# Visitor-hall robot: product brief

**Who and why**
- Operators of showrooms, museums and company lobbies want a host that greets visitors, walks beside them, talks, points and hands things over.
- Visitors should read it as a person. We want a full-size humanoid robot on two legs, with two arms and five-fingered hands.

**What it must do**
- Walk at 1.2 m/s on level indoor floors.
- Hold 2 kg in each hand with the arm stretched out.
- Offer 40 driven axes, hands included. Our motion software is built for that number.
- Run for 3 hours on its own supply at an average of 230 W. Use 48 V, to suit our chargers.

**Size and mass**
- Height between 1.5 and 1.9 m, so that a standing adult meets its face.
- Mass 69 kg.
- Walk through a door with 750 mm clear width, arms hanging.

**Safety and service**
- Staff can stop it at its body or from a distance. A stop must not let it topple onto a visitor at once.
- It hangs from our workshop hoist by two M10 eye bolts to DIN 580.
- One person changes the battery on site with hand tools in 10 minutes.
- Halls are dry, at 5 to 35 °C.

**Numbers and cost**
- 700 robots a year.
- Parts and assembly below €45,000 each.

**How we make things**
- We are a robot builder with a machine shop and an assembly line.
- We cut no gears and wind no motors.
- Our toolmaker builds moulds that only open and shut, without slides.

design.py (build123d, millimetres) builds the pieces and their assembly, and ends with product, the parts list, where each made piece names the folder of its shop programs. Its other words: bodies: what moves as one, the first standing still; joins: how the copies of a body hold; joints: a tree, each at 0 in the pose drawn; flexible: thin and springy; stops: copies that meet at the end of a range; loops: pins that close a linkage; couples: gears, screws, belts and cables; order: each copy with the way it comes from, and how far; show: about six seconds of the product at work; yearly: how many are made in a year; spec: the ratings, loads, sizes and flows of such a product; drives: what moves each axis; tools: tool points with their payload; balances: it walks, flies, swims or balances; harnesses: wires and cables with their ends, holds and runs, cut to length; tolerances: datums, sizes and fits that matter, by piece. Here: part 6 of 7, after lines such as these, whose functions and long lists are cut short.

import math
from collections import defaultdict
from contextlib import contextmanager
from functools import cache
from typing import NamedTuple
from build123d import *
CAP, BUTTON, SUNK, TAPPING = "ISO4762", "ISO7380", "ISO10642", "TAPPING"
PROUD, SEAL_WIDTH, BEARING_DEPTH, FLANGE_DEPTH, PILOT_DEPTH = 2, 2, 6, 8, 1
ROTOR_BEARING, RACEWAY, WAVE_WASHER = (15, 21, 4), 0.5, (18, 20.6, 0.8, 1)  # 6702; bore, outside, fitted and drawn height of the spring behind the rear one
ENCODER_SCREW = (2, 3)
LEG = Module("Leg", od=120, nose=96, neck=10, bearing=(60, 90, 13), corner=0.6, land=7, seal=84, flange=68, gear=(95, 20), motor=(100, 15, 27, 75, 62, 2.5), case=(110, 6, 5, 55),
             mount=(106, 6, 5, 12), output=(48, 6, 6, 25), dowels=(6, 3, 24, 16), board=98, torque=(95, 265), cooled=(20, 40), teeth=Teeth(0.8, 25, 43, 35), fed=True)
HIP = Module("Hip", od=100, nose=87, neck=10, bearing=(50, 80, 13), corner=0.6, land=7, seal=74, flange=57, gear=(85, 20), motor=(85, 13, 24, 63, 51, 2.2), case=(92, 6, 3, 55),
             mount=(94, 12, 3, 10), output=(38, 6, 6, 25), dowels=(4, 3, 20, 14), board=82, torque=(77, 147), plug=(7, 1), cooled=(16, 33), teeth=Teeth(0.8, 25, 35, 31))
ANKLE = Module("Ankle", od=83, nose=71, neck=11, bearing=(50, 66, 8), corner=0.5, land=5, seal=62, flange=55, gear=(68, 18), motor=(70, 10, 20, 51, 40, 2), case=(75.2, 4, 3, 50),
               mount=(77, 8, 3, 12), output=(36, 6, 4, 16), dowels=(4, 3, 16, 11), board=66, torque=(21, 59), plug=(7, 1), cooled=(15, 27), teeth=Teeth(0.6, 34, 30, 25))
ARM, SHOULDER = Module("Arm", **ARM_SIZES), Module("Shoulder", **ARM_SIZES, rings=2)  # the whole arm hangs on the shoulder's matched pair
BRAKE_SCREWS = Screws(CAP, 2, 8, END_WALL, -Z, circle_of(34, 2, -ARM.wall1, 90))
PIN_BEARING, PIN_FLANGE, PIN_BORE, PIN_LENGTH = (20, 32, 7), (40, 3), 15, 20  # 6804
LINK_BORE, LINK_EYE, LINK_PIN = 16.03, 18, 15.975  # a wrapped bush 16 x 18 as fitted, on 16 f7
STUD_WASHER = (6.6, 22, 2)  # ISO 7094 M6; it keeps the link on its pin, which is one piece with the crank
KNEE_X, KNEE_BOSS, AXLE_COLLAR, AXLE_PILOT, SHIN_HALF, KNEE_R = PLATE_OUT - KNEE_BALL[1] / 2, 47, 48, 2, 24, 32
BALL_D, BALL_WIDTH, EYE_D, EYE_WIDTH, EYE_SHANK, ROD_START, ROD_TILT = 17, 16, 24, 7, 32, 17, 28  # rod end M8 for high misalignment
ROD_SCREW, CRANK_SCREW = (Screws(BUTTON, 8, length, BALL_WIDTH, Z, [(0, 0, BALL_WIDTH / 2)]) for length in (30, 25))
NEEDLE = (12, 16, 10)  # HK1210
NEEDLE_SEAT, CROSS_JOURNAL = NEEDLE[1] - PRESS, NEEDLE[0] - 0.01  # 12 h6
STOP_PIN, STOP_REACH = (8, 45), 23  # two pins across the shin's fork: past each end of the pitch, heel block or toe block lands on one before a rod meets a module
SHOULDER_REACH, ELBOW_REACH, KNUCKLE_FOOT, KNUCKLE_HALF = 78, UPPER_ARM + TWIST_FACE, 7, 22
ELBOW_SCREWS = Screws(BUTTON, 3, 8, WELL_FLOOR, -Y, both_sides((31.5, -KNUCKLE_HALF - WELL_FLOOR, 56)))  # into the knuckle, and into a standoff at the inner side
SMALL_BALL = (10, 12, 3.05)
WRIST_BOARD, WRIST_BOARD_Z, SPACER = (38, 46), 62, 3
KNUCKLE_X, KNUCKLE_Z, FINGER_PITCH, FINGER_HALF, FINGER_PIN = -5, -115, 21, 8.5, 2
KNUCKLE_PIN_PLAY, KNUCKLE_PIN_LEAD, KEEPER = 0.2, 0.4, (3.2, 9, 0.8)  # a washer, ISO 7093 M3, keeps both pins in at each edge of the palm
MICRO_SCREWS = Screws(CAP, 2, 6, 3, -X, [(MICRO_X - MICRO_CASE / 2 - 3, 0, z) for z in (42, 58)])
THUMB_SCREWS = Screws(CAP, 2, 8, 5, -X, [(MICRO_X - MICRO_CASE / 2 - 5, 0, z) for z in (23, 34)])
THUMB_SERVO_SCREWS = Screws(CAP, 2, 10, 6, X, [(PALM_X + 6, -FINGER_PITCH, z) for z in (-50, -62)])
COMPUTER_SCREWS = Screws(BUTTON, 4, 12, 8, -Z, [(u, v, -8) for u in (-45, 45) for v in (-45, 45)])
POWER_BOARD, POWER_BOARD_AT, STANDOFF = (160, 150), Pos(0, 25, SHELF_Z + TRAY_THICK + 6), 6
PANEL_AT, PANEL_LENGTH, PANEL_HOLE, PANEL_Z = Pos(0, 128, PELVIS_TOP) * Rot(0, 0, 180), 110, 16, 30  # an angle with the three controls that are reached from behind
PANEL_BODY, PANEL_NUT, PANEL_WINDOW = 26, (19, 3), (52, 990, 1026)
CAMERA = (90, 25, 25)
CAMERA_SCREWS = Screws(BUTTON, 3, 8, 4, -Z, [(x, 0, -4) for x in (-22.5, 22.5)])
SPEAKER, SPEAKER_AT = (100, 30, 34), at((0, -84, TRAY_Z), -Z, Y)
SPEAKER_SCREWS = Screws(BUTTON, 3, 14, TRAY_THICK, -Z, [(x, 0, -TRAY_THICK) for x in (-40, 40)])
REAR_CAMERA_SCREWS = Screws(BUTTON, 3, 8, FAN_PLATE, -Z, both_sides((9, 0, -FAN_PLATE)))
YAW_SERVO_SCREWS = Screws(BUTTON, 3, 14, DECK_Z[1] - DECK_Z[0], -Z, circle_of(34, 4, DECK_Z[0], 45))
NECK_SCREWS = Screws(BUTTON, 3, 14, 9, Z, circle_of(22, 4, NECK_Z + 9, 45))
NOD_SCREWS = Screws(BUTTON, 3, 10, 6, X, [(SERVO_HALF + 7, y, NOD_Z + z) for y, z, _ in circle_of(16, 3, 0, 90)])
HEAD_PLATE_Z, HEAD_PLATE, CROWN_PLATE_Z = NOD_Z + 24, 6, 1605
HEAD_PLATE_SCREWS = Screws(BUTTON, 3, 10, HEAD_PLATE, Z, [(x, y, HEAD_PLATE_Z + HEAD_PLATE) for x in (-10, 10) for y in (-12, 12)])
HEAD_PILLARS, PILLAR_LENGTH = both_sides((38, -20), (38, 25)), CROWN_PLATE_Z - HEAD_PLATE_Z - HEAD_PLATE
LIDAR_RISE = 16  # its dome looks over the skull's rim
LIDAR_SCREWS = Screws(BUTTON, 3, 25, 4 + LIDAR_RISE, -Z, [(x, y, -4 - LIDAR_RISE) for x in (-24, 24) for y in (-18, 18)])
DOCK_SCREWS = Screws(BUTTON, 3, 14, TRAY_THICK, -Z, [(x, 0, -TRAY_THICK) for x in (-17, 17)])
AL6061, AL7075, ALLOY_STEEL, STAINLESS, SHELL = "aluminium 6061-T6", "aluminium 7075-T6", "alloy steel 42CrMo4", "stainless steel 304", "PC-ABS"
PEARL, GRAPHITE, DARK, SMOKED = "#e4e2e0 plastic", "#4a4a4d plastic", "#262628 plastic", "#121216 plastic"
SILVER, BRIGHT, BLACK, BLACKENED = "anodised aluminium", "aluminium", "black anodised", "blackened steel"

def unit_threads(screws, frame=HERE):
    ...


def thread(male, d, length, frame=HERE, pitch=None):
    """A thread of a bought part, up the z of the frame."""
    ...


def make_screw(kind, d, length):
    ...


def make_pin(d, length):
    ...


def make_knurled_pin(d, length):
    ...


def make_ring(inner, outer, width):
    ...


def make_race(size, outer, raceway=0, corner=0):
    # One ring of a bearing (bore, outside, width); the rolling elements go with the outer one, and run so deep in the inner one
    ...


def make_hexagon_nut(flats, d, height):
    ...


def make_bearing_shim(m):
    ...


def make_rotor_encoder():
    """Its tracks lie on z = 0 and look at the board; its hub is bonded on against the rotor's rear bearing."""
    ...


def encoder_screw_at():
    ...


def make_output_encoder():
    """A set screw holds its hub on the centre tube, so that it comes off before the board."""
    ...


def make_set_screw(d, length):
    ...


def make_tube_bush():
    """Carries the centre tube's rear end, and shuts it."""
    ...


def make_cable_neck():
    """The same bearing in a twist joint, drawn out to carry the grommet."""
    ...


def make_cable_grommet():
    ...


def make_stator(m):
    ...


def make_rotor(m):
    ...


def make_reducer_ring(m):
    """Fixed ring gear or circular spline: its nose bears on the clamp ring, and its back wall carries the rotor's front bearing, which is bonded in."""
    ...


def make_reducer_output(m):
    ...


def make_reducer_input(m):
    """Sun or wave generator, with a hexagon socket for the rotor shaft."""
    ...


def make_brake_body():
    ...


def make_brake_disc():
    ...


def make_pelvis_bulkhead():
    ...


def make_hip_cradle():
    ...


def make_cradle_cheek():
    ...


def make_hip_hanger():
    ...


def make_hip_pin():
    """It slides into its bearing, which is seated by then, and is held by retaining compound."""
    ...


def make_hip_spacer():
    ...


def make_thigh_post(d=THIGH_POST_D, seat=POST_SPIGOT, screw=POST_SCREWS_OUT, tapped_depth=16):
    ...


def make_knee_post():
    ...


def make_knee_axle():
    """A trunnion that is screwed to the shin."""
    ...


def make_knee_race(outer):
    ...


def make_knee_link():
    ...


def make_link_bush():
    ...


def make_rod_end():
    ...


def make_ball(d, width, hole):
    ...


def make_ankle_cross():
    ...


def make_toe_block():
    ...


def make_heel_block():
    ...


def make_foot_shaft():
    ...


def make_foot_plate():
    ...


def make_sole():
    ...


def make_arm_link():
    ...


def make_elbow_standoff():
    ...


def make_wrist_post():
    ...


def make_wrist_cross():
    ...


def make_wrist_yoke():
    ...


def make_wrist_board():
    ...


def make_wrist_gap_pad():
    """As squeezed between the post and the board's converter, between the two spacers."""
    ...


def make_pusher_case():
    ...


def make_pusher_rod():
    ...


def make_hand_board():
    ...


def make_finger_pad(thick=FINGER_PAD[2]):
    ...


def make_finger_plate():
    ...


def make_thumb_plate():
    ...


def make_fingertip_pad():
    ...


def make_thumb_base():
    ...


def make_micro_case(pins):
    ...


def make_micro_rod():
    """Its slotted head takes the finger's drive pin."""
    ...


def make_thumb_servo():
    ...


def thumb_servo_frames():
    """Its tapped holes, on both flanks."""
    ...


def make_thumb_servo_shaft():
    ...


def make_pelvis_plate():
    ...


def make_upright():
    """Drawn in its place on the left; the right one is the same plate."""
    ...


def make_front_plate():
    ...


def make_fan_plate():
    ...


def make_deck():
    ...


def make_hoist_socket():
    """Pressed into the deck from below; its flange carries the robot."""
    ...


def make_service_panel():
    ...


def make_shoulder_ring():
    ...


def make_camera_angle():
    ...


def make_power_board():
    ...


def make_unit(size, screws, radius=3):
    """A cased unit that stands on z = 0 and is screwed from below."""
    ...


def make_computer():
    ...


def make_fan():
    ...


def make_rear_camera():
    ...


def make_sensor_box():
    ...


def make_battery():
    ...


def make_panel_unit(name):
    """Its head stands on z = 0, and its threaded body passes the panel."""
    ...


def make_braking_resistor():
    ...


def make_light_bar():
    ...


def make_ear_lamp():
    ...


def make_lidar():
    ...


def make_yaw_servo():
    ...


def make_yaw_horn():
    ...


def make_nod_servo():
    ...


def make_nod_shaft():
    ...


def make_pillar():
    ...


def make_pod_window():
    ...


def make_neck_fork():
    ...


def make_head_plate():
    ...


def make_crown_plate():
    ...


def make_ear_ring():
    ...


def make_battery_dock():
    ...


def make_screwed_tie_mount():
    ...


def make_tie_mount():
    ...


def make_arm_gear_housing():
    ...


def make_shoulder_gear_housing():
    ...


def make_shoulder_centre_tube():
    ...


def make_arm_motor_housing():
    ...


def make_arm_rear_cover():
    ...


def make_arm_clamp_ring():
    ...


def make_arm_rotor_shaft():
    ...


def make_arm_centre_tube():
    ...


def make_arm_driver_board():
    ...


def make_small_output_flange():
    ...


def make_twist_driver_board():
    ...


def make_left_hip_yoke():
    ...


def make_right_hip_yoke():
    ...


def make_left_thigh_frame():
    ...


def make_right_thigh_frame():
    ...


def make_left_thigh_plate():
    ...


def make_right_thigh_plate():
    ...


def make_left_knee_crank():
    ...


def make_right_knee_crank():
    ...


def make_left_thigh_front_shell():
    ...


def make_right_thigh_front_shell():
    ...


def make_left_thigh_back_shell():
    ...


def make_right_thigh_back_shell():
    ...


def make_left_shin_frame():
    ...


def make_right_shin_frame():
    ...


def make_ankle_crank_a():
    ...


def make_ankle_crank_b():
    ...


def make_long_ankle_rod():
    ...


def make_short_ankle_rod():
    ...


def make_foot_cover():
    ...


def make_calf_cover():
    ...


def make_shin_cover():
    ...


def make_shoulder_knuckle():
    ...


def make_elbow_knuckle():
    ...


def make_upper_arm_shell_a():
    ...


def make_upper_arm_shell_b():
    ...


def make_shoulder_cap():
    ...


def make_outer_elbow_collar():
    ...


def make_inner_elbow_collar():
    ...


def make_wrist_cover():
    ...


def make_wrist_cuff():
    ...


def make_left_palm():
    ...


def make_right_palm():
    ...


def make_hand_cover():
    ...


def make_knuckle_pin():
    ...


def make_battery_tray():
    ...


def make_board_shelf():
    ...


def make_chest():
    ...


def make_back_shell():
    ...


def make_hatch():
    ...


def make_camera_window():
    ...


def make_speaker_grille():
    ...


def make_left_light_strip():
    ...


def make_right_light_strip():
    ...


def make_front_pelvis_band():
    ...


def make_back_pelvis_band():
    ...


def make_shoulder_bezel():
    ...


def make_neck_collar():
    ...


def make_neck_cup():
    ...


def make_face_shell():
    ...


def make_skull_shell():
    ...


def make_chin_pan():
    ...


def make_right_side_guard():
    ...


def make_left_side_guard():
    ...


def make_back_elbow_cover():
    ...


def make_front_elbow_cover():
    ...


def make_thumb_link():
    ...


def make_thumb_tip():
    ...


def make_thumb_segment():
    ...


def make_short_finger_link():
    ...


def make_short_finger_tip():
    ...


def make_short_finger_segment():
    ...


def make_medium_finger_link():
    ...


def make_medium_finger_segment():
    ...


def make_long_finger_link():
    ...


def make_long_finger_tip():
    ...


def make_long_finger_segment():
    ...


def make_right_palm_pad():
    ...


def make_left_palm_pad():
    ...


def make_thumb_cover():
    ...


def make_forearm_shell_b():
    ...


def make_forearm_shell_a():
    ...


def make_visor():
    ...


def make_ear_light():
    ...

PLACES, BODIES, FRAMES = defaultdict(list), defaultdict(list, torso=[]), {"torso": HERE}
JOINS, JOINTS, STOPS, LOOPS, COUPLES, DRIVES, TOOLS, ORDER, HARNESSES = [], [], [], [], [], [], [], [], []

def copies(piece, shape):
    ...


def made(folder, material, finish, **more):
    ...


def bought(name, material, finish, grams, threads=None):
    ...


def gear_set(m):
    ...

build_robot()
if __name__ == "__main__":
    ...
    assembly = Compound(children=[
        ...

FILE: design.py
        *copies("Ankle output bearing inner ring", make_race(ANKLE.bearing, False)),  # Ankle output bearing inner ring
        *copies("Ankle output seal", make_ring(ANKLE.flange, ANKLE.seal, SEAL_WIDTH)),  # Ankle output seal
        *copies("Arm gear housing", make_arm_gear_housing()),  # Arm gear housing
        *copies("Arm motor housing", make_arm_motor_housing()),  # Arm motor housing
        *copies("Arm rear cover", make_arm_rear_cover()),  # Arm rear cover
        *copies("Arm clamp ring", make_arm_clamp_ring()),  # Arm clamp ring
        *copies("Arm bearing shim", make_bearing_shim(ARM)),  # Arm bearing shim
        *copies("Arm rotor shaft", make_arm_rotor_shaft()),  # Arm rotor shaft
        *copies("Arm centre tube", make_arm_centre_tube()),  # Arm centre tube
        *copies("Arm driver board", make_arm_driver_board()),  # Arm driver board
        *copies("Arm stator", make_stator(ARM)),  # Arm stator
        *copies("Arm rotor", make_rotor(ARM)),  # Arm rotor
        *copies("Arm circular spline", make_reducer_ring(ARM)),  # Arm circular spline
        *copies("Arm flexspline", make_reducer_output(ARM)),  # Arm flexspline
        *copies("Arm wave generator", make_reducer_input(ARM)),  # Arm wave generator
        *copies("Shoulder gear housing", make_shoulder_gear_housing()),  # Shoulder gear housing
        *copies("Shoulder centre tube", make_shoulder_centre_tube()),  # Shoulder centre tube
        *copies("Shoulder flexspline", make_reducer_output(SHOULDER)),  # Shoulder flexspline
        *copies("Small output flange", make_small_output_flange()),  # Small output flange
        *copies("Small output bearing outer ring", make_race(ARM.bearing, True, corner=ARM.corner)),  # Small output bearing outer ring
        *copies("Small output bearing inner ring", make_race(ARM.bearing, False)),  # Small output bearing inner ring
        *copies("Small output seal", make_ring(ARM.flange, ARM.seal, SEAL_WIDTH)),  # Small output seal
        *copies("Twist driver board", make_twist_driver_board()),  # Twist driver board
        *copies("Rotor bearing outer ring", make_race(ROTOR_BEARING, True, RACEWAY)),  # Rotor bearing outer ring
        *copies("Rotor bearing inner ring", make_race(ROTOR_BEARING, False, RACEWAY)),  # Rotor bearing inner ring
        *copies("Wave washer", make_ring(*WAVE_WASHER[:2], WAVE_WASHER[3])),  # Wave washer
        *copies("Brake body", make_brake_body()),  # Brake body
        *copies("Brake disc", make_brake_disc()),  # Brake disc
        *copies("Rotor encoder magnet", make_rotor_encoder()),  # Rotor encoder magnet
        *copies("Output encoder magnet", make_output_encoder()),  # Output encoder magnet
        *copies("Set screw M2x3", make_set_screw(*ENCODER_SCREW)),  # Set screw M2x3
        *copies("Tube bush", make_tube_bush()),  # Tube bush
        *copies("Cable neck", make_cable_neck()),  # Cable neck
        *copies("Cable grommet", make_cable_grommet()),  # Cable grommet
        *copies("Pelvis bulkhead", make_pelvis_bulkhead()),  # Pelvis bulkhead
        *copies("Hip cradle", make_hip_cradle()),  # Hip cradle
        *copies("Cradle cheek", make_cradle_cheek()),  # Cradle cheek
        *copies("Hip hanger", make_hip_hanger()),  # Hip hanger
        *copies("Hip pin", make_hip_pin()),  # Hip pin
        *copies("Left hip yoke", make_left_hip_yoke()),  # Left hip yoke
        *copies("Right hip yoke", make_right_hip_yoke()),  # Right hip yoke
        *copies("Hip spacer", make_hip_spacer()),  # Hip spacer
        *copies("Left thigh frame", make_left_thigh_frame()),  # Left thigh frame
        *copies("Right thigh frame", make_right_thigh_frame()),  # Right thigh frame
        *copies("Left thigh plate", make_left_thigh_plate()),  # Left thigh plate
        *copies("Right thigh plate", make_right_thigh_plate()),  # Right thigh plate
        *copies("Thigh post", make_thigh_post()),  # Thigh post
        *copies("Knee post", make_knee_post()),  # Knee post
        *copies("Knee axle", make_knee_axle()),  # Knee axle
        *copies("Left knee crank", make_left_knee_crank()),  # Left knee crank
        *copies("Right knee crank", make_right_knee_crank()),  # Right knee crank
        *copies("Knee link", make_knee_link()),  # Knee link
        *copies("Left thigh front shell", make_left_thigh_front_shell()),  # Left thigh front shell
        *copies("Right thigh front shell", make_right_thigh_front_shell()),  # Right thigh front shell
        *copies("Left thigh back shell", make_left_thigh_back_shell()),  # Left thigh back shell
        *copies("Right thigh back shell", make_right_thigh_back_shell()),  # Right thigh back shell
        *copies("Left shin frame", make_left_shin_frame()),  # Left shin frame
        *copies("Right shin frame", make_right_shin_frame()),  # Right shin frame
        *copies("Ankle crank A", make_ankle_crank_a()),  # Ankle crank A
        *copies("Ankle crank B", make_ankle_crank_b()),  # Ankle crank B
        *copies("Long ankle rod", make_long_ankle_rod()),  # Long ankle rod
        *copies("Short ankle rod", make_short_ankle_rod()),  # Short ankle rod
        *copies("Ankle cross", make_ankle_cross()),  # Ankle cross
        *copies("Toe block", make_toe_block()),  # Toe block
        *copies("Heel block", make_heel_block()),  # Heel block
        *copies("Foot shaft", make_foot_shaft()),  # Foot shaft
        *copies("Foot plate", make_foot_plate()),  # Foot plate
        *copies("Sole", make_sole()),  # Sole
        *copies("Foot cover", make_foot_cover()),  # Foot cover
        *copies("Calf cover", make_calf_cover()),  # Calf cover
        *copies("Shin cover", make_shin_cover()),  # Shin cover
        *copies("Hip pin bearing outer ring", make_race(PIN_BEARING, True)),  # Hip pin bearing outer ring
        *copies("Hip pin bearing inner ring", make_race(PIN_BEARING, False)),  # Hip pin bearing inner ring
        *copies("Knee bearing outer ring", make_knee_race(True)),  # Knee bearing outer ring
        *copies("Knee bearing inner ring", make_knee_race(False)),  # Knee bearing inner ring
        *copies("Needle bearing", make_ring(NEEDLE[0] + 0.03, *NEEDLE[1:])),  # Needle bearing

        *copies("Hardened pin 8x45", make_pin(*STOP_PIN)),  # Hardened pin 8x45
        *copies("Hardened pin 12x48", make_pin(CROSS_JOURNAL, 2 * SHIN_HALF)),  # Hardened pin 12x48
        *copies("Hardened pin 16x48", make_pin(LINK_PIN, 2 * SHIN_HALF)),  # Hardened pin 16x48
        *copies("Link bush", make_link_bush()),  # Link bush
        *copies("Stud washer", make_ring(*STUD_WASHER)),  # Stud washer
        *copies("Rod end", make_rod_end()),  # Rod end
        *copies("Rod end ball", make_ball(BALL_D, BALL_WIDTH, ROD_SCREW.d + 0.05)),  # Rod end ball
        *copies("Lock nut M8", make_hexagon_nut(13, 8, 4)),  # Lock nut M8
        *copies("Shoulder knuckle", make_shoulder_knuckle()),  # Shoulder knuckle
        *copies("Elbow knuckle", make_elbow_knuckle()),  # Elbow knuckle
        *copies("Arm link", make_arm_link()),  # Arm link
        *copies("Upper arm shell A", make_upper_arm_shell_a()),  # Upper arm shell A
        *copies("Upper arm shell B", make_upper_arm_shell_b()),  # Upper arm shell B
        *copies("Forearm shell A", make_forearm_shell_a()),  # Forearm shell A
        *copies("Forearm shell B", make_forearm_shell_b()),  # Forearm shell B
        *copies("Shoulder cap", make_shoulder_cap()),  # Shoulder cap
        *copies("Outer elbow collar", make_outer_elbow_collar()),  # Outer elbow collar
        *copies("Inner elbow collar", make_inner_elbow_collar()),  # Inner elbow collar
        *copies("Front elbow cover", make_front_elbow_cover()),  # Front elbow cover
        *copies("Back elbow cover", make_back_elbow_cover()),  # Back elbow cover
        *copies("Elbow standoff", make_elbow_standoff()),  # Elbow standoff
        *copies("Wrist post", make_wrist_post()),  # Wrist post
        *copies("Wrist cross", make_wrist_cross()),  # Wrist cross
        *copies("Wrist yoke", make_wrist_yoke()),  # Wrist yoke
        *copies("Wrist cover", make_wrist_cover()),  # Wrist cover
        *copies("Wrist cuff", make_wrist_cuff()),  # Wrist cuff
        *copies("Wrist board", make_wrist_board()),  # Wrist board
        *copies("Left palm", make_left_palm()),  # Left palm
        *copies("Right palm", make_right_palm()),  # Right palm
        *copies("Hand cover", make_hand_cover()),  # Hand cover
        *copies("Left palm pad", make_left_palm_pad()),  # Left palm pad
        *copies("Right palm pad", make_right_palm_pad()),  # Right palm pad
        *copies("Long finger segment", make_long_finger_segment()),  # Long finger segment
        *copies("Long finger tip", make_long_finger_tip()),  # Long finger tip
        *copies("Long finger link", make_long_finger_link()),  # Long finger link
        *copies("Medium finger segment", make_medium_finger_segment()),  # Medium finger segment
        *copies("Medium finger link", make_medium_finger_link()),  # Medium finger link
        *copies("Short finger segment", make_short_finger_segment()),  # Short finger segment
        *copies("Short finger tip", make_short_finger_tip()),  # Short finger tip
        *copies("Short finger link", make_short_finger_link()),  # Short finger link
        *copies("Thumb segment", make_thumb_segment()),  # Thumb segment
        *copies("Thumb tip", make_thumb_tip()),  # Thumb tip
        *copies("Thumb link", make_thumb_link()),  # Thumb link
        *copies("Hand board", make_hand_board()),  # Hand board
        *copies("Finger pad", make_finger_pad()),  # Finger pad
        *copies("Finger plate", make_finger_plate()),  # Finger plate
        *copies("Thumb plate", make_thumb_plate()),  # Thumb plate
        *copies("Fingertip pad", make_fingertip_pad()),  # Fingertip pad
        *copies("Knuckle pin", make_knuckle_pin()),  # Knuckle pin
        *copies("Keeper washer", make_ring(*KEEPER)),  # Keeper washer
        *copies("Thumb base", make_thumb_base()),  # Thumb base
        *copies("Thumb cover", make_thumb_cover()),  # Thumb cover
        *copies("Wrist actuator", make_pusher_case()),  # Wrist actuator
        *copies("Wrist actuator rod", make_pusher_rod()),  # Wrist actuator rod
        *copies("Wrist actuator ball", make_ball(*SMALL_BALL)),  # Wrist actuator ball
        *copies("Finger actuator", make_micro_case(pins=True)),  # Finger actuator
        *copies("Thumb actuator", make_micro_case(pins=False)),  # Thumb actuator
        *copies("Micro actuator rod", make_micro_rod()),  # Micro actuator rod
        *copies("Thumb servo", make_thumb_servo()),  # Thumb servo
        *copies("Thumb servo shaft", make_thumb_servo_shaft()),  # Thumb servo shaft
        *copies("Hinge pin 2x11", make_knurled_pin(FINGER_PIN, 11)),  # Hinge pin 2x11
        *copies("Hinge pin 2x16", make_knurled_pin(FINGER_PIN, 16)),  # Hinge pin 2x16
        *copies("Hinge pin 2x15", make_knurled_pin(FINGER_PIN, 15)),  # Hinge pin 2x15
        *copies("Hinge pin 2x20", make_knurled_pin(FINGER_PIN, 20)),  # Hinge pin 2x20
        *copies("Board spacer", make_ring(2.2, 4.5, SPACER)),  # Board spacer
        *copies("Wrist gap pad", make_wrist_gap_pad()),  # Wrist gap pad
        *copies("Pelvis plate", make_pelvis_plate()),  # Pelvis plate
        *copies("Upright", make_upright()),  # Upright
        *copies("Battery tray", make_battery_tray()),  # Battery tray
        *copies("Board shelf", make_board_shelf()),  # Board shelf
        *copies("Front plate", make_front_plate()),  # Front plate
        *copies("Fan plate", make_fan_plate()),  # Fan plate
        *copies("Exhaust fan", make_fan()),  # Exhaust fan
        *copies("Rear camera", make_rear_camera()),  # Rear camera
        *copies("Deck", make_deck()),  # Deck
        *copies("Hoist socket", make_hoist_socket()),  # Hoist socket
        *copies("Service panel", make_service_panel()),  # Service panel
        *copies("Head plate", make_head_plate()),  # Head plate
        *copies("Crown plate", make_crown_plate()),  # Crown plate
        *copies("Shoulder ring", make_shoulder_ring()),  # Shoulder ring
        *copies("Camera angle", make_camera_angle()),  # Camera angle
        *copies("Power board", make_power_board()),  # Power board
        *copies("Neck fork", make_neck_fork()),  # Neck fork
        *copies("Chest", make_chest()),  # Chest
        *copies("Back shell", make_back_shell()),  # Back shell
        *copies("Hatch", make_hatch()),  # Hatch
        *copies("Camera window", make_camera_window()),  # Camera window
        *copies("Speaker grille", make_speaker_grille()),  # Speaker grille
        *copies("Left light strip", make_left_light_strip()),  # Left light strip
        *copies("Right light strip", make_right_light_strip()),  # Right light strip
        *copies("Front pelvis band", make_front_pelvis_band()),  # Front pelvis band
        *copies("Back pelvis band", make_back_pelvis_band()),  # Back pelvis band
        *copies("Shoulder bezel", make_shoulder_bezel()),  # Shoulder bezel
        *copies("Neck collar", make_neck_collar()),  # Neck collar
        *copies("Neck cup", make_neck_cup()),  # Neck cup
        *copies("Face shell", make_face_shell()),  # Face shell
        *copies("Skull shell", make_skull_shell()),  # Skull shell
        *copies("Visor", make_visor()),  # Visor
        *copies("Left side guard", make_left_side_guard()),  # Left side guard
        *copies("Right side guard", make_right_side_guard()),  # Right side guard
        *copies("Chin pan", make_chin_pan()),  # Chin pan
        *copies("Pod window", make_pod_window()),  # Pod window
        *copies("Ear ring", make_ear_ring()),  # Ear ring
        *copies("Ear light", make_ear_light()),  # Ear light
        *copies("Ear lamp", make_ear_lamp()),  # Ear lamp
        *copies("Battery", make_battery()),  # Battery
        *copies("Motion computer", make_computer()),  # Motion computer
        *copies("Perception computer", make_computer()),  # Perception computer
        *copies("Depth camera", make_unit(CAMERA, CAMERA_SCREWS, 10)),  # Depth camera
        *copies("Inertial unit", make_sensor_box()),  # Inertial unit
        *copies("Stop receiver", make_sensor_box()),  # Stop receiver
        *copies("Microphone array", make_sensor_box()),  # Microphone array
        *copies("Speaker", make_unit(SPEAKER, SPEAKER_SCREWS)),  # Speaker
        *copies("Lidar", make_lidar()),  # Lidar
        *copies("Lidar spacer", make_ring(3.2, 8, LIDAR_RISE)),  # Lidar spacer
        *copies("Face display", make_unit((70, 14, 28), CAMERA_SCREWS)),  # Face display
        *copies("Neck yaw servo", make_yaw_servo()),  # Neck yaw servo
        *copies("Neck yaw horn", make_yaw_horn()),  # Neck yaw horn
        *copies("Neck pitch servo", make_nod_servo()),  # Neck pitch servo
        *copies("Neck pitch shaft", make_nod_shaft()),  # Neck pitch shaft
        *copies("Head pillar", make_pillar()),  # Head pillar
        *copies("Board standoff", make_ring(3.2, 6, STANDOFF)),  # Board standoff
        *copies("Tie mount", make_tie_mount()),  # Tie mount
        *copies("Screwed tie mount", make_screwed_tie_mount()),  # Screwed tie mount
        *copies("Battery dock", make_battery_dock()),  # Battery dock
        *copies("Power button", make_panel_unit("Power button")),  # Power button
        *copies("Stop button", make_panel_unit("Stop button")),  # Stop button
        *copies("Charging socket", make_panel_unit("Charging socket")),  # Charging socket
        *copies("Panel nut", make_hexagon_nut(PANEL_NUT[0], PANEL_HOLE, PANEL_NUT[1])),  # Panel nut
        *copies("Braking resistor", make_braking_resistor()),  # Braking resistor
        *copies("Light bar", make_light_bar()),  # Light bar
        *copies("Button screw M3x10", make_screw(BUTTON, 3, 10)),  # Button screw M3x10
        *copies("Button screw M3x14", make_screw(BUTTON, 3, 14)),  # Button screw M3x14
        *copies("Button screw M3x16", make_screw(BUTTON, 3, 16)),  # Button screw M3x16
        *copies("Button screw M3x25", make_screw(BUTTON, 3, 25)),  # Button screw M3x25
        *copies("Button screw M3x4", make_screw(BUTTON, 3, 4)),  # Button screw M3x4
        *copies("Button screw M3x8", make_screw(BUTTON, 3, 8)),  # Button screw M3x8
        *copies("Button screw M4x10", make_screw(BUTTON, 4, 10)),  # Button screw M4x10
        *copies("Button screw M4x12", make_screw(BUTTON, 4, 12)),  # Button screw M4x12
        *copies("Button screw M4x16", make_screw(BUTTON, 4, 16)),  # Button screw M4x16
        *copies("Button screw M4x20", make_screw(BUTTON, 4, 20)),  # Button screw M4x20
        *copies("Button screw M5x16", make_screw(BUTTON, 5, 16)),  # Button screw M5x16
        *copies("Button screw M6x10", make_screw(BUTTON, 6, 10)),  # Button screw M6x10
        *copies("Button screw M6x16", make_screw(BUTTON, 6, 16)),  # Button screw M6x16
        *copies("Button screw M6x25", make_screw(BUTTON, 6, 25)),  # Button screw M6x25
        *copies("Button screw M6x30", make_screw(BUTTON, 6, 30)),  # Button screw M6x30
        *copies("Button screw M8x30", make_screw(BUTTON, 8, 30)),  # Button screw M8x30
        *copies("Button screw M8x25", make_screw(BUTTON, 8, 25)),  # Button screw M8x25
        *copies("Cap screw M2x10", make_screw(CAP, 2, 10)),  # Cap screw M2x10
        *copies("Cap screw M2x5", make_screw(CAP, 2, 5)),  # Cap screw M2x5
        *copies("Cap screw M2x6", make_screw(CAP, 2, 6)),  # Cap screw M2x6
        *copies("Cap screw M2x8", make_screw(CAP, 2, 8)),  # Cap screw M2x8
        *copies("Cap screw M3x10", make_screw(CAP, 3, 10)),  # Cap screw M3x10
        *copies("Cap screw M3x12", make_screw(CAP, 3, 12)),  # Cap screw M3x12
        *copies("Cap screw M3x50", make_screw(CAP, 3, 50)),  # Cap screw M3x50
        *copies("Cap screw M3x55", make_screw(CAP, 3, 55)),  # Cap screw M3x55
        *copies("Cap screw M3x60", make_screw(CAP, 3, 60)),  # Cap screw M3x60
        *copies("Cap screw M5x12", make_screw(CAP, 5, 12)),  # Cap screw M5x12
        *copies("Cap screw M5x16", make_screw(CAP, 5, 16)),  # Cap screw M5x16
        *copies("Cap screw M5x55", make_screw(CAP, 5, 55)),  # Cap screw M5x55
        *copies("Cap screw M6x20", make_screw(CAP, 6, 20)),  # Cap screw M6x20
        *copies("Cap screw M6x40", make_screw(CAP, 6, 40)),  # Cap screw M6x40
        *copies("Cap screw M8x45", make_screw(CAP, 8, 45)),  # Cap screw M8x45
        *copies("Countersunk screw M3x10", make_screw(SUNK, 3, 10)),  # Countersunk screw M3x10
        *copies("Countersunk screw M5x20", make_screw(SUNK, 5, 20)),  # Countersunk screw M5x20
        *copies("Countersunk screw M6x20", make_screw(SUNK, 6, 20)),  # Countersunk screw M6x20
        *copies("Dowel 4x16", make_pin(4, 16)),  # Dowel 4x16
        *copies("Dowel 3x12", make_pin(3, 12)),  # Dowel 3x12
        *copies("Dowel 4x12", make_pin(4, 12)),  # Dowel 4x12
        *copies("Dowel 4x20", make_pin(4, 20)),  # Dowel 4x20
        *copies("Dowel 6x24", make_pin(6, 24)),  # Dowel 6x24
        *copies("Dowel 6x28", make_pin(6, 28)),  # Dowel 6x28
        *copies("Dowel 6x12", make_pin(6, 12)),  # Dowel 6x12
        *copies("Dowel 8x20", make_pin(8, 20)),  # Dowel 8x20
        *copies("Tapping screw 4.2x13", make_screw(TAPPING, 4.2, 13)),  # Tapping screw 4.2x13
    ])

product = {
    "name": "Full-size service humanoid robot",
    "yearly": 700,
    "pieces": {
        "Leg gear housing": made("leg_gear_housing", AL7075, BLACK),
        "Leg motor housing": made("leg_motor_housing", AL6061, BLACK),
        "Leg rear cover": made("leg_rear_cover", AL6061, BLACK),
        "Leg clamp ring": made("leg_clamp_ring", "steel C45", "bright steel"),
        "Leg bearing shim": bought("laminated shim 83 x 94.7 x 0.4, leaves of 0.025, peeled to suit", "stainless steel", "stainless steel", 2.6),
        "Drum cap": made("drum_cap", AL6061, BLACK),
        "Hip cap": made("hip_cap", AL6061, BLACK),
        "Leg rotor shaft": made("leg_rotor_shaft", AL7075, BRIGHT),
        "Leg centre tube": made("leg_centre_tube", STAINLESS, "stainless steel"),
        "Leg driver board": made("leg_driver_board", "FR4", "green plastic"),
        "Leg gap pad": bought("thermal gap pad 26 x 20 x 3.5, 8 W/m K, insulating, self-adhesive", "silicone", "grey rubber", 5),
        "Leg stator": bought("frameless torque motor 100 x 15, bore 62, 2.4 N m, fast winding 48 V 18 A 3000 rpm, winding thermistor, solder pins", "copper", "copper", 509),
        "Leg rotor": bought("frameless torque motor 100 x 15, bore 62, 2.4 N m, fast winding 48 V 18 A 3000 rpm, winding thermistor, solder pins", "steel", "nickel", 177),
        "Leg ring gear": bought(gear_set(LEG), "steel", "blackened steel", 359),
        "Leg planet carrier": bought(gear_set(LEG), "steel", "bright steel", 296),
        "Leg output ring": bought(gear_set(LEG), "steel", "bright steel", 295, unit_threads(LEG.output_screws())),
        "Leg sun gear": bought(gear_set(LEG), "steel", "bright steel", 17),
        "Leg output flange": made("leg_output_flange", AL7075, BRIGHT),
        "Leg output bearing outer ring": bought("crossed roller bearing CRBH6013, 60 x 90 x 13, solid rings, static 24.3 kN and 900 N m", "steel", "bright steel", 195),
        "Leg output bearing inner ring": bought("crossed roller bearing CRBH6013, 60 x 90 x 13, solid rings, static 24.3 kN and 900 N m", "steel", "bright steel", 105),
        "Leg output seal": bought("slim shaft seal 68 x 84 x 2, NBR lip on a steel washer", "rubber NBR", "black rubber", 14),
        "Hip gear housing": made("hip_gear_housing", AL7075, BLACK),
        "Hip motor housing": made("hip_motor_housing", AL6061, BLACK),
        "Hip rear cover": made("hip_rear_cover", AL6061, BLACK),
        "Hip clamp ring": made("hip_clamp_ring", "steel C45", "bright steel"),
        "Hip bearing shim": bought("laminated shim 73 x 84.7 x 0.4, leaves of 0.025, peeled to suit", "stainless steel", "stainless steel", 2.3),
        "Hip rotor shaft": made("hip_rotor_shaft", AL7075, BRIGHT),
        "Hip centre tube": made("hip_centre_tube", STAINLESS, "stainless steel"),
        "Hip driver board": made("hip_driver_board", "FR4", "green plastic"),
        "Hip gap pad": bought("thermal gap pad 26 x 17 x 3.5, 8 W/m K, insulating, self-adhesive", "silicone", "grey rubber", 4.5),
        "Hip stator": bought("frameless torque motor 85 x 13, bore 51, 1.4 N m, 48 V 11 A 3300 rpm, winding thermistor, solder pins", "copper", "copper", 334),
        "Hip rotor": bought("frameless torque motor 85 x 13, bore 51, 1.4 N m, 48 V 11 A 3300 rpm, winding thermistor, solder pins", "steel", "nickel", 120),
        "Hip ring gear": bought(gear_set(HIP), "steel", "blackened steel", 262),
        "Hip planet carrier": bought(gear_set(HIP), "steel", "bright steel", 204),
        "Hip output ring": bought(gear_set(HIP), "steel", "bright steel", 226, unit_threads(HIP.output_screws())),
        "Hip sun gear": bought(gear_set(HIP), "steel", "bright steel", 19),
        "Hip output flange": made("hip_output_flange", AL7075, BRIGHT),
        "Hip output bearing outer ring": bought("crossed roller bearing CRBH5013, 50 x 80 x 13, solid rings, static 20.9 kN and 670 N m", "steel", "bright steel", 175),
        "Hip output bearing inner ring": bought("crossed roller bearing CRBH5013, 50 x 80 x 13, solid rings, static 20.9 kN and 670 N m", "steel", "bright steel", 95),
        "Hip output seal": bought("slim shaft seal 57 x 74 x 2, NBR lip on a steel washer", "rubber NBR", "black rubber", 13),
        "Ankle gear housing": made("ankle_gear_housing", AL7075, BLACK),
        "Ankle motor housing": made("ankle_motor_housing", AL6061, BLACK),
        "Ankle rear cover": made("ankle_rear_cover", AL6061, BLACK),
        "Ankle clamp ring": made("ankle_clamp_ring", "steel C45", "bright steel"),
        "Ankle bearing shim": bought("laminated shim 61 x 67.7 x 0.4, leaves of 0.025, peeled to suit", "stainless steel", "stainless steel", 1.1),
        "Ankle rotor shaft": made("ankle_rotor_shaft", AL7075, BRIGHT),
        "Ankle centre tube": made("ankle_centre_tube", STAINLESS, "stainless steel"),
        "Ankle driver board": made("ankle_driver_board", "FR4", "green plastic"),
        "Ankle gap pad": bought("thermal gap pad 26 x 12 x 3.5, 8 W/m K, insulating, self-adhesive", "silicone", "grey rubber", 3),
        "Ankle stator": bought("frameless torque motor 70 x 10, bore 40, 0.75 N m, 48 V 6 A, winding thermistor, solder pins", "copper", "copper", 193),
        "Ankle rotor": bought("frameless torque motor 70 x 10, bore 40, 0.75 N m, 48 V 6 A, winding thermistor, solder pins", "steel", "nickel", 72),
        "Ankle ring gear": bought(gear_set(ANKLE), "steel", "blackened steel", 185),
        "Ankle planet carrier": bought(gear_set(ANKLE), "steel", "bright steel", 56),
        "Ankle output ring": bought(gear_set(ANKLE), "steel", "bright steel", 140, unit_threads(ANKLE.output_screws())),
        "Ankle sun gear": bought(gear_set(ANKLE), "steel", "bright steel", 14),
        "Ankle output flange": made("ankle_output_flange", AL7075, BRIGHT),
        "Ankle output bearing outer ring": bought("crossed roller bearing RAU5008, 50 x 66 x 8, solid rings, static 7.2 kN and 205 N m", "steel", "bright steel", 52),
        "Ankle output bearing inner ring": bought("crossed roller bearing RAU5008, 50 x 66 x 8, solid rings, static 7.2 kN and 205 N m", "steel", "bright steel", 28),
        "Ankle output seal": bought("slim shaft seal 55 x 62 x 2, NBR lip on a steel washer", "rubber NBR", "black rubber", 3),
        "Arm gear housing": made("arm_gear_housing", AL7075, BLACK),
        "Arm motor housing": made("arm_motor_housing", AL6061, BLACK),
        "Arm rear cover": made("arm_rear_cover", AL6061, BLACK),
        "Arm clamp ring": made("arm_clamp_ring", "steel C45", "bright steel"),
        "Arm bearing shim": bought("laminated shim 47 x 54.7 x 0.4, leaves of 0.025, peeled to suit", "stainless steel", "stainless steel", 1),
        "Arm rotor shaft": made("arm_rotor_shaft", AL7075, BRIGHT),
        "Arm centre tube": made("arm_centre_tube", STAINLESS, "stainless steel"),
        "Arm driver board": made("arm_driver_board", "FR4", "green plastic"),
        "Arm stator": bought("frameless torque motor 50 x 14, bore 26, 0.42 N m, solder pins", "copper", "copper", 113),
        "Arm rotor": bought("frameless torque motor 50 x 14, bore 26, 0.42 N m, solder pins", "steel", "nickel", 49),
        "Arm circular spline": bought("strain wave reducer, short cup set 20 with input wall and hub to length, 100 to 1, 28 N m", "steel", "blackened steel", 140),
        "Arm flexspline": bought("strain wave reducer, short cup set 20 with input wall and hub to length, 100 to 1, 28 N m", "steel", "bright steel", 70, unit_threads(ARM.output_screws())),
        "Arm wave generator": bought("strain wave reducer, short cup set 20 with input wall and hub to length, 100 to 1, 28 N m", "steel", "bright steel", 90),
        "Shoulder gear housing": made("shoulder_gear_housing", AL7075, BLACK),
        "Shoulder centre tube": made("shoulder_centre_tube", STAINLESS, "stainless steel"),
        "Shoulder flexspline": bought("strain wave reducer, short cup set 20 with input wall and hub to length, 100 to 1, 28 N m", "steel", "bright steel", 112, unit_threads(SHOULDER.output_screws())),
        "Small output flange": made("small_output_flange", AL7075, BRIGHT),
        "Small output bearing outer ring": bought("slim crossed roller bearing 40 x 51 x 5, faces matched for pairing, static 2.6 kN and 59 N m", "steel", "bright steel", 17.6),
        "Small output bearing inner ring": bought("slim crossed roller bearing 40 x 51 x 5, faces matched for pairing, static 2.6 kN and 59 N m", "steel", "bright steel", 9.4),
        "Small output seal": bought("slim shaft seal 44 x 51 x 2, NBR lip on a steel washer", "rubber NBR", "black rubber", 2),
        "Twist driver board": made("twist_driver_board", "FR4", "green plastic"),
        "Rotor bearing outer ring": bought("ball bearing 6702-2RS, 15 x 21 x 4", "steel", "bright steel", 2.3),
        "Rotor bearing inner ring": bought("ball bearing 6702-2RS, 15 x 21 x 4", "steel", "bright steel", 1.3),
        "Wave washer": bought("wave spring washer for a 21 mm bearing, 20 N at 0.8 mm", "spring steel", "steel", 0.15) | {"flexible": True},
        "Brake body": bought("spring-applied brake 0.35 N m, 48 V 4 W, 38 x 9", "steel", "blackened steel", 42, unit_threads(BRAKE_SCREWS)),
        "Brake disc": bought("spring-applied brake 0.35 N m, 48 V 4 W, 38 x 9", "steel", "steel", 9),
        "Rotor encoder magnet": bought("nonius encoder disc 29 mm, 32/31 pole pairs, on a steel hub, bore 15", "steel", "blackened steel", 5),
        "Output encoder magnet": bought("nonius encoder disc 29 mm, 32/31 pole pairs, on a steel hub for a set screw, bore 11", "steel", "blackened steel", 8, [thread(False, ENCODER_SCREW[0], ENCODER_SCREW[1], encoder_screw_at())]),
        "Set screw M2x3": bought("set screw M2 x 3, flat point", "steel", "blackened steel", 0.05, [thread(True, *ENCODER_SCREW)]),
        "Tube bush": made("tube_bush", "phosphor bronze", "bronze"),
        "Cable neck": made("cable_neck", "phosphor bronze", "bronze"),
        "Cable grommet": bought("split strain relief grommet for a 12 mm hole, grips 4.5 to 5.5 mm", "TPE", "black rubber", 0.5),
        "Pelvis bulkhead": made("pelvis_bulkhead", AL7075, SILVER),
        "Hip cradle": made("hip_cradle", AL7075, SILVER),
        "Cradle cheek": made("cradle_cheek", AL7075, SILVER),
        "Hip hanger": made("hip_hanger", AL7075, SILVER),
        "Hip pin": made("hip_pin", STAINLESS, "stainless steel"),
        "Left hip yoke": made("left_hip_yoke", AL7075, SILVER),
        "Right hip yoke": made("right_hip_yoke", AL7075, SILVER),
        "Hip spacer": made("hip_spacer", AL6061, SILVER),
        "Left thigh frame": made("left_thigh_frame", AL7075, SILVER),
        "Right thigh frame": made("right_thigh_frame", AL7075, SILVER),
        "Left thigh plate": made("left_thigh_plate", AL7075, SILVER),
        "Right thigh plate": made("right_thigh_plate", AL7075, SILVER),
        "Thigh post": made("thigh_post", AL7075, BRIGHT),
        "Knee post": made("knee_post", AL7075, BRIGHT),
        "Knee axle": made("knee_axle", AL7075, BRIGHT),
        "Left knee crank": made("left_knee_crank", ALLOY_STEEL, BLACKENED),
        "Right knee crank": made("right_knee_crank", ALLOY_STEEL, BLACKENED),
        "Knee link": made("knee_link", ALLOY_STEEL, BLACKENED),
        "Left thigh front shell": made("left_thigh_front_shell", SHELL, PEARL),
        "Right thigh front shell": made("right_thigh_front_shell", SHELL, PEARL),
        "Left thigh back shell": made("left_thigh_back_shell", SHELL, PEARL),
        "Right thigh back shell": made("right_thigh_back_shell", SHELL, PEARL),
        "Left shin frame": made("left_shin_frame", AL7075, BLACK),
        "Right shin frame": made("right_shin_frame", AL7075, BLACK),
        "Ankle crank A": made("ankle_crank_a", AL7075, BLACK),
        "Ankle crank B": made("ankle_crank_b", AL7075, BLACK),
        "Long ankle rod": made("long_ankle_rod", "steel C45", BLACKENED),
        "Short ankle rod": made("short_ankle_rod", "steel C45", BLACKENED),
        "Ankle cross": made("ankle_cross", "case-hardening steel 16MnCr5", BLACKENED),
        "Toe block": made("toe_block", AL7075, BLACK),
        "Heel block": made("heel_block", AL7075, BLACK),
        "Foot shaft": made("foot_shaft", ALLOY_STEEL, BLACKENED),
        "Foot plate": made("foot_plate", AL7075, BLACK),
        "Sole": made("sole", "rubber NR", "black rubber"),
        "Foot cover": made("foot_cover", SHELL, PEARL),
        "Calf cover": made("calf_cover", SHELL, PEARL),
        "Shin cover": made("shin_cover", SHELL, PEARL),
        "Hip pin bearing outer ring": bought("ball bearing 6804-2RS, 20 x 32 x 7", "steel", "bright steel", 11.7),
        "Hip pin bearing inner ring": bought("ball bearing 6804-2RS, 20 x 32 x 7", "steel", "bright steel", 6.3),
        "Knee bearing outer ring": bought("spherical plain bearing GE 20 C, 20 x 35 x 16, PTFE lined, 31.5 kN dynamic, 78 kN static", "steel", "bright steel", 32),
        "Knee bearing inner ring": bought("spherical plain bearing GE 20 C, 20 x 35 x 16, PTFE lined, 31.5 kN dynamic, 78 kN static", "steel", "bright steel", 33),
        "Needle bearing": bought("needle bearing HK1210, 12 x 16 x 10", "steel", "bright steel", 5),
        "Hardened pin 8x45": bought("hardened and ground dowel pin 8 m6 x 45", "steel", "bright steel", 18),
        "Hardened pin 12x48": bought("hardened and ground dowel pin 12 h6 x 48", "steel", "bright steel", 42),
        "Hardened pin 16x48": bought("hardened and ground dowel pin 16 f7 x 48", "steel", "bright steel", 75),
        "Link bush": bought("composite plain bush 16 x 18 x 10, steel backed, PTFE lined", "steel", "bright steel", 4),
        "Stud washer": bought("extra large washer M6, 22 x 2", "steel", "zinc steel", 5.4),
        "Rod end": bought("female rod end M8, bore 8, high misalignment 29 deg", "steel", "blackened steel", 26, [{"male": False, "d": 8, "pitch": 1.25, "from": [0, 0, -EYE_SHANK], "to": [0, 0, 1 - ROD_START]}]),
        "Rod end ball": bought("female rod end M8, bore 8, high misalignment 29 deg", "steel", "bright steel", 14),
        "Lock nut M8": {"bought": "ISO4035 M8"},
        "Shoulder knuckle": made("shoulder_knuckle", AL7075, BLACK),
        "Elbow knuckle": made("elbow_knuckle", AL7075, BLACK),
        "Arm link": made("arm_link", AL7075, BLACK),
        "Upper arm shell A": made("upper_arm_shell_a", SHELL, PEARL),
        "Upper arm shell B": made("upper_arm_shell_b", SHELL, PEARL),
        "Forearm shell A": made("forearm_shell_a", SHELL, PEARL),
        "Forearm shell B": made("forearm_shell_b", SHELL, PEARL),
        "Shoulder cap": made("shoulder_cap", SHELL, PEARL),
        "Outer elbow collar": made("outer_elbow_collar", SHELL, PEARL),
        "Inner elbow collar": made("inner_elbow_collar", SHELL, PEARL),
        "Front elbow cover": made("front_elbow_cover", SHELL, DARK),
        "Back elbow cover": made("back_elbow_cover", SHELL, DARK),
        "Elbow standoff": bought("hexagon standoff M3 x 44, female-female", "aluminium", BLACK, 2.5, [thread(False, ELBOW_SCREWS.d, 2 * KNUCKLE_HALF)]),
        "Wrist post": made("wrist_post", AL7075, BLACK),
        "Wrist cross": made("wrist_cross", ALLOY_STEEL, BLACKENED),
        "Wrist yoke": made("wrist_yoke", AL7075, BLACK),
        "Wrist cover": made("wrist_cover", SHELL, PEARL),
        "Wrist cuff": made("wrist_cuff", "rubber EPDM", "black rubber"),
        "Wrist board": made("wrist_board", "FR4", "green plastic"),
        "Left palm": made("left_palm", AL6061, BLACK),
        "Right palm": made("right_palm", AL6061, BLACK),
        "Hand cover": made("hand_cover", SHELL, GRAPHITE),
        "Left palm pad": made("left_palm_pad", "TPU", GRAPHITE),
        "Right palm pad": made("right_palm_pad", "TPU", GRAPHITE),
        "Long finger segment": made("long_finger_segment", "PA6-GF30", GRAPHITE),
        "Long finger tip": made("long_finger_tip", "PA6-GF30", GRAPHITE),
        "Long finger link": made("long_finger_link", AL7075, BLACK),
        "Medium finger segment": made("medium_finger_segment", "PA6-GF30", GRAPHITE),
        "Medium finger link": made("medium_finger_link", AL7075, BLACK),
        "Short finger segment": made("short_finger_segment", "PA6-GF30", GRAPHITE),
        "Short finger tip": made("short_finger_tip", "PA6-GF30", GRAPHITE),
        "Short finger link": made("short_finger_link", AL7075, BLACK),
        "Thumb segment": made("thumb_segment", "PA6-GF30", GRAPHITE),
        "Thumb tip": made("thumb_tip", "PA6-GF30", GRAPHITE),
        "Thumb link": made("thumb_link", AL7075, BLACK),
        "Hand board": made("hand_board", "FR4", "green plastic"),
        "Finger pad": made("finger_pad", "rubber NBR", "black rubber"),
        "Finger plate": made("finger_plate", AL6061, BLACK),
        "Thumb plate": made("thumb_plate", AL6061, BLACK),
        "Fingertip pad": made("fingertip_pad", "rubber NBR", "black rubber"),
        "Knuckle pin": made("knuckle_pin", STAINLESS, "stainless steel"),
        "Keeper washer": bought("large washer M3, 9 x 0.8", "steel", "blackened steel", 0.35),
        "Thumb base": made("thumb_base", AL6061, BLACK),
        "Thumb cover": made("thumb_cover", SHELL, GRAPHITE),
        "Wrist actuator": bought("micro servo linear actuator 12 V, 16 mm, 120 N rated, 200 N peak, stroke 28, 45 mm/s, CAN, ball eyes", "aluminium", BLACK, 48),
        "Wrist actuator rod": bought("micro servo linear actuator 12 V, 16 mm, 120 N rated, 200 N peak, stroke 28, 45 mm/s, CAN, ball eyes", "steel", "blackened steel", 8),
        "Wrist actuator ball": bought("micro servo linear actuator 12 V, 16 mm, 120 N rated, 200 N peak, stroke 28, 45 mm/s, CAN, ball eyes", "steel", "bright steel", 3),
        "Finger actuator": bought("micro servo linear actuator 12 V, 12 x 12 x 46, 70 N rated, 110 N peak, stroke 12, CAN", "aluminium", BLACK, 21, unit_threads(MICRO_SCREWS)),
        "Thumb actuator": bought("micro servo linear actuator 12 V, 12 x 12 x 46, 70 N rated, 110 N peak, stroke 12, CAN", "aluminium", BLACK, 21, unit_threads(THUMB_SCREWS)),
        "Micro actuator rod": bought("micro servo linear actuator 12 V, 12 x 12 x 46, 70 N rated, 110 N peak, stroke 12, CAN", "steel", "blackened steel", 2.5),
        "Thumb servo": bought("micro worm gear servo 12 V, 0.8 N m peak, CAN", "aluminium", BLACK, 26, [t for frame in thumb_servo_frames() for t in unit_threads(THUMB_SERVO_SCREWS, frame)]),
        "Thumb servo shaft": bought("micro worm gear servo 12 V, 0.8 N m peak, CAN", "steel", "steel", 2),
        "Hinge pin 2x11": bought("stainless hinge pin 2 x 11, one end knurled", "stainless steel", "stainless steel", 0.3),
        "Hinge pin 2x16": bought("stainless hinge pin 2 x 16, one end knurled", "stainless steel", "stainless steel", 0.4),
        "Hinge pin 2x15": bought("stainless hinge pin 2 x 15, one end knurled", "stainless steel", "stainless steel", 0.4),
        "Hinge pin 2x20": bought("stainless hinge pin 2 x 20, one end knurled", "stainless steel", "stainless steel", 0.5),
        "Board spacer": bought("nylon spacer 2.2 x 4.5 x 3", "PA6", "white plastic", 0.05),
        "Wrist gap pad": bought("thermal gap pad 12 x 10 x 3.5, 8 W/m K, insulating, self-adhesive", "silicone", "grey rubber", 1.2),
        "Pelvis plate": made("pelvis_plate", AL6061, SILVER),
        "Upright": made("upright", AL6061, SILVER),
        "Battery tray": made("battery_tray", AL6061, SILVER),
        "Board shelf": made("board_shelf", AL6061, SILVER),
        "Front plate": made("front_plate", AL6061, SILVER),
        "Fan plate": made("fan_plate", AL6061, SILVER),
        "Exhaust fan": bought("axial fan 60 x 60 x 10, 12 V 2 W, 30 m3/h, with leads", "PBT-GF30", "black plastic", 27),
        "Rear camera": bought("fisheye camera 26 x 26, 190 degrees, USB, 5 V 1 W, with lead", "aluminium", BLACK, 22, unit_threads(REAR_CAMERA_SCREWS)),
        "Deck": made("deck", AL6061, SILVER),
        "Hoist socket": made("hoist_socket", STAINLESS, "stainless steel"),
        "Service panel": made("service_panel", "aluminium 6063-T6", BLACK),
        "Head plate": made("head_plate", AL6061, BLACK),
        "Crown plate": made("crown_plate", AL6061, SILVER),
        "Shoulder ring": made("shoulder_ring", AL7075, BLACK),
        "Camera angle": made("camera_angle", "aluminium 6063-T6", SILVER),
        "Power board": made("power_board", "FR4", "green plastic"),
        "Neck fork": made("neck_fork", AL6061, BLACK),
        "Chest": made("chest", SHELL, PEARL),
        "Back shell": made("back_shell", SHELL, PEARL),
        "Hatch": made("hatch", SHELL, PEARL),
        "Camera window": made("camera_window", "PC", SMOKED),
        "Speaker grille": made("speaker_grille", "PC", SMOKED),
        "Left light strip": made("left_light_strip", "PC", "#ffffff plastic"),
        "Right light strip": made("right_light_strip", "PC", "#ffffff plastic"),
        "Front pelvis band": made("front_pelvis_band", SHELL, PEARL),
        "Back pelvis band": made("back_pelvis_band", SHELL, PEARL),
        "Shoulder bezel": made("shoulder_bezel", SHELL, DARK),
        "Neck collar": made("neck_collar", SHELL, DARK),
        "Neck cup": made("neck_cup", SHELL, DARK),
        "Face shell": made("face_shell", SHELL, PEARL),
        "Skull shell": made("skull_shell", SHELL, PEARL),
        "Visor": made("visor", "PC", SMOKED),
        "Left side guard": made("left_side_guard", SHELL, PEARL),
        "Right side guard": made("right_side_guard", SHELL, PEARL),
        "Chin pan": made("chin_pan", SHELL, DARK),
        "Pod window": made("pod_window", "acrylic", "clear"),
        "Ear ring": made("ear_ring", "ABS", DARK),
        "Ear light": made("ear_light", "acrylic", "#ffffff plastic"),
        "Ear lamp": bought("LED ring lamp 34 mm, potted, 12 V 0.5 W, with socket", "ABS", "black plastic", 3),
        "Battery": bought("lithium-ion battery pack 13S 48 V 14.4 Ah, 700 Wh, 80 A peak, with BMS, thermistor and fuse, sunk sockets, charge port, inputs for pilot and power button", "ABS", "dark grey plastic", 5000),
        "Motion computer": bought("motion computer, x86, 5 CAN ports, 3 digital inputs, 12 V 35 W, with cooler and fan", "aluminium", BLACK, 800, unit_threads(COMPUTER_SCREWS)),
        "Perception computer": bought("perception computer, Jetson AGX Orin module on a flat carrier, 110 x 110 x 45 with its low cooler and fan, 12 V 50 W", "aluminium", BLACK, 870, unit_threads(COMPUTER_SCREWS)),
        "Depth camera": bought("stereo depth camera 90 x 25 x 25, USB, 5 V 2 W", "aluminium", "aluminium", 75, unit_threads(CAMERA_SCREWS)),
        "Inertial unit": bought("inertial measurement unit, CAN, 12 V 0.5 W", "aluminium", "orange paint", 50),

        "Stop receiver": bought("wireless emergency stop receiver with safety relay, 12 V 1 W: input for a wired button, one instant contact and two delayed by 2 s", "ABS", "yellow plastic", 40),
        "Microphone array": bought("microphone array with Ethernet switch and four 12 V outlets, 12 V 2 W", "ABS", "black plastic", 35),
        "Speaker": bought("boxed speaker 4 ohm 5 W, 100 x 30 x 34", "ABS", "black plastic", 90, unit_threads(SPEAKER_SCREWS)),
        "Lidar": bought("360 degree lidar 65 x 65 x 60, 12 V 6.5 W", "aluminium", BLACK, 265, unit_threads(LIDAR_SCREWS)),
        "Lidar spacer": bought("aluminium spacer 3.2 x 8 x 16", "aluminium", "aluminium", 1.8),
        "Face display": bought("face display with colour camera, 70 x 28, Ethernet, 12 V 2 W", "ABS", "black plastic", 45, unit_threads(CAMERA_SCREWS)),
        "Neck yaw servo": bought("hollow geared servo actuator 44 mm, 12 V, 2 N m rated, 5 N m peak, CAN", "aluminium", BLACK, 170, unit_threads(YAW_SERVO_SCREWS)),
        "Neck yaw horn": bought("hollow geared servo actuator 44 mm, 12 V, 2 N m rated, 5 N m peak, CAN", "steel", "steel", 28, unit_threads(NECK_SCREWS)),
        "Neck pitch servo": bought("double-ended geared servo actuator 38 mm, 12 V, 2 N m rated, 5 N m peak, CAN", "aluminium", BLACK, 130, unit_threads(HEAD_PLATE_SCREWS)),
        "Neck pitch shaft": bought("double-ended geared servo actuator 38 mm, 12 V, 2 N m rated, 5 N m peak, CAN", "aluminium", BLACK, 45, unit_threads(NOD_SCREWS) + unit_threads(NOD_SCREWS, Rot(0, 0, 180))),
        "Head pillar": bought("hexagon standoff M4 x 75, male-female", "aluminium", "aluminium", 8.5, [{"male": True, "d": 4, "pitch": 0.7, "from": [0, 0, 0], "to": [0, 0, -HEAD_PLATE]}, {"male": False, "d": 4, "pitch": 0.7, "from": [0, 0, PILLAR_LENGTH], "to": [0, 0, PILLAR_LENGTH - 10]}]),
        "Board standoff": bought("nylon spacer 3.2 x 6 x 6", "PA6", "white plastic", 0.15),
        "Tie mount": bought("self-adhesive cable tie mount 12 x 12", "PA6", "black plastic", 0.3),
        "Screwed tie mount": bought("cable tie mount 16 x 8 for an M3 screw", "PA6", "black plastic", 0.25),
        "Battery dock": bought("blind-mate battery connector 60 V 80 A, two floating poles and three small pins, with leads", "PA6", "black plastic", 30, unit_threads(DOCK_SCREWS)),
        "Power button": bought("push button 16 mm, momentary, with leads", "stainless steel", "stainless steel", 14, [thread(True, PANEL_HOLE, -PANEL_BODY, pitch=1)]),
        "Stop button": bought("emergency stop button 16 mm, latching, two break contacts, with leads", "PA6", "red plastic", 20, [thread(True, PANEL_HOLE, -PANEL_BODY, pitch=1)]),
        "Charging socket": bought("charging socket 16 mm, two sunk poles, 60 V 10 A, with leads", "zinc", "nickel", 16, [thread(True, PANEL_HOLE, -PANEL_BODY, pitch=1)]),
        "Panel nut": bought("panel nut M16 x 1", "brass", "nickel", 2.8, [thread(False, PANEL_HOLE, PANEL_NUT[1], pitch=1)]),
        "Braking resistor": bought("aluminium-housed wirewound resistor 5.6 ohm 50 W, 560 W for 2 s, with a thermal cut-out that opens at 120 C, with leads", "aluminium", "aluminium", 32),
        "Light bar": bought("LED light bar 100 x 10 x 6, wide beam, 12 V 1.2 W, self-adhesive, with leads", "PC", "white plastic", 7),
        "Button screw M3x10": {"bought": "ISO7380 M3x10"},
        "Button screw M3x14": {"bought": "ISO7380 M3x14"},
        "Button screw M3x16": {"bought": "ISO7380 M3x16"},
        "Button screw M3x25": {"bought": "ISO7380 M3x25"},
        "Button screw M3x4": {"bought": "ISO7380 M3x4"},
        "Button screw M3x8": {"bought": "ISO7380 M3x8"},
        "Button screw M4x10": {"bought": "ISO7380 M4x10"},
        "Button screw M4x12": {"bought": "ISO7380 M4x12"},
        "Button screw M4x16": {"bought": "ISO7380 M4x16"},
        "Button screw M4x20": {"bought": "ISO7380 M4x20"},
        "Button screw M5x16": {"bought": "ISO7380 M5x16"},
        "Button screw M6x10": {"bought": "ISO7380 M6x10"},
        "Button screw M6x16": {"bought": "ISO7380 M6x16"},
        "Button screw M6x25": {"bought": "ISO7380 M6x25"},
        "Button screw M6x30": {"bought": "ISO7380 M6x30"},
        "Button screw M8x30": {"bought": "ISO7380 M8x30"},
        "Button screw M8x25": {"bought": "ISO7380 M8x25"},
        "Cap screw M2x10": {"bought": "ISO4762 M2x10"},
        "Cap screw M2x5": {"bought": "ISO4762 M2x5"},
        "Cap screw M2x6": {"bought": "ISO4762 M2x6"},
        "Cap screw M2x8": {"bought": "ISO4762 M2x8"},
        "Cap screw M3x10": {"bought": "ISO4762 M3x10"},
        "Cap screw M3x12": {"bought": "ISO4762 M3x12"},
        "Cap screw M3x50": {"bought": "ISO4762 M3x50"},
        "Cap screw M3x55": {"bought": "ISO4762 M3x55"},
        "Cap screw M3x60": {"bought": "ISO4762 M3x60"},
        "Cap screw M5x12": {"bought": "ISO4762 M5x12"},
        "Cap screw M5x16": {"bought": "ISO4762 M5x16"},
        "Cap screw M5x55": {"bought": "ISO4762 M5x55"},
        "Cap screw M6x20": {"bought": "ISO4762 M6x20"},
        "Cap screw M6x40": {"bought": "ISO4762 M6x40"},
        "Cap screw M8x45": {"bought": "ISO4762 M8x45"},
        "Countersunk screw M3x10": {"bought": "ISO10642 M3x10"},
        "Countersunk screw M5x20": {"bought": "ISO10642 M5x20"},
        "Countersunk screw M6x20": {"bought": "ISO10642 M6x20"},
        "Dowel 4x16": {"bought": "ISO2338 4x16"},
        "Dowel 3x12": {"bought": "ISO2338 3x12"},
        "Dowel 4x12": {"bought": "ISO2338 4x12"},
        "Dowel 4x20": {"bought": "ISO2338 4x20"},
        "Dowel 6x24": {"bought": "ISO2338 6x24"},
        "Dowel 6x28": {"bought": "ISO2338 6x28"},
        "Dowel 6x12": {"bought": "ISO2338 6x12"},
        "Dowel 8x20": {"bought": "ISO2338 8x20"},
        "Tapping screw 4.2x13": {"bought": "TAPPING 4.2x13"},
    },
    "bodies": dict(BODIES),
    "joins": JOINS,
    "joints": JOINTS,
    "stops": STOPS,
    "loops": LOOPS,
    "couples": COUPLES,
    "drives": DRIVES,
    "tools": TOOLS,
    "order": ORDER,
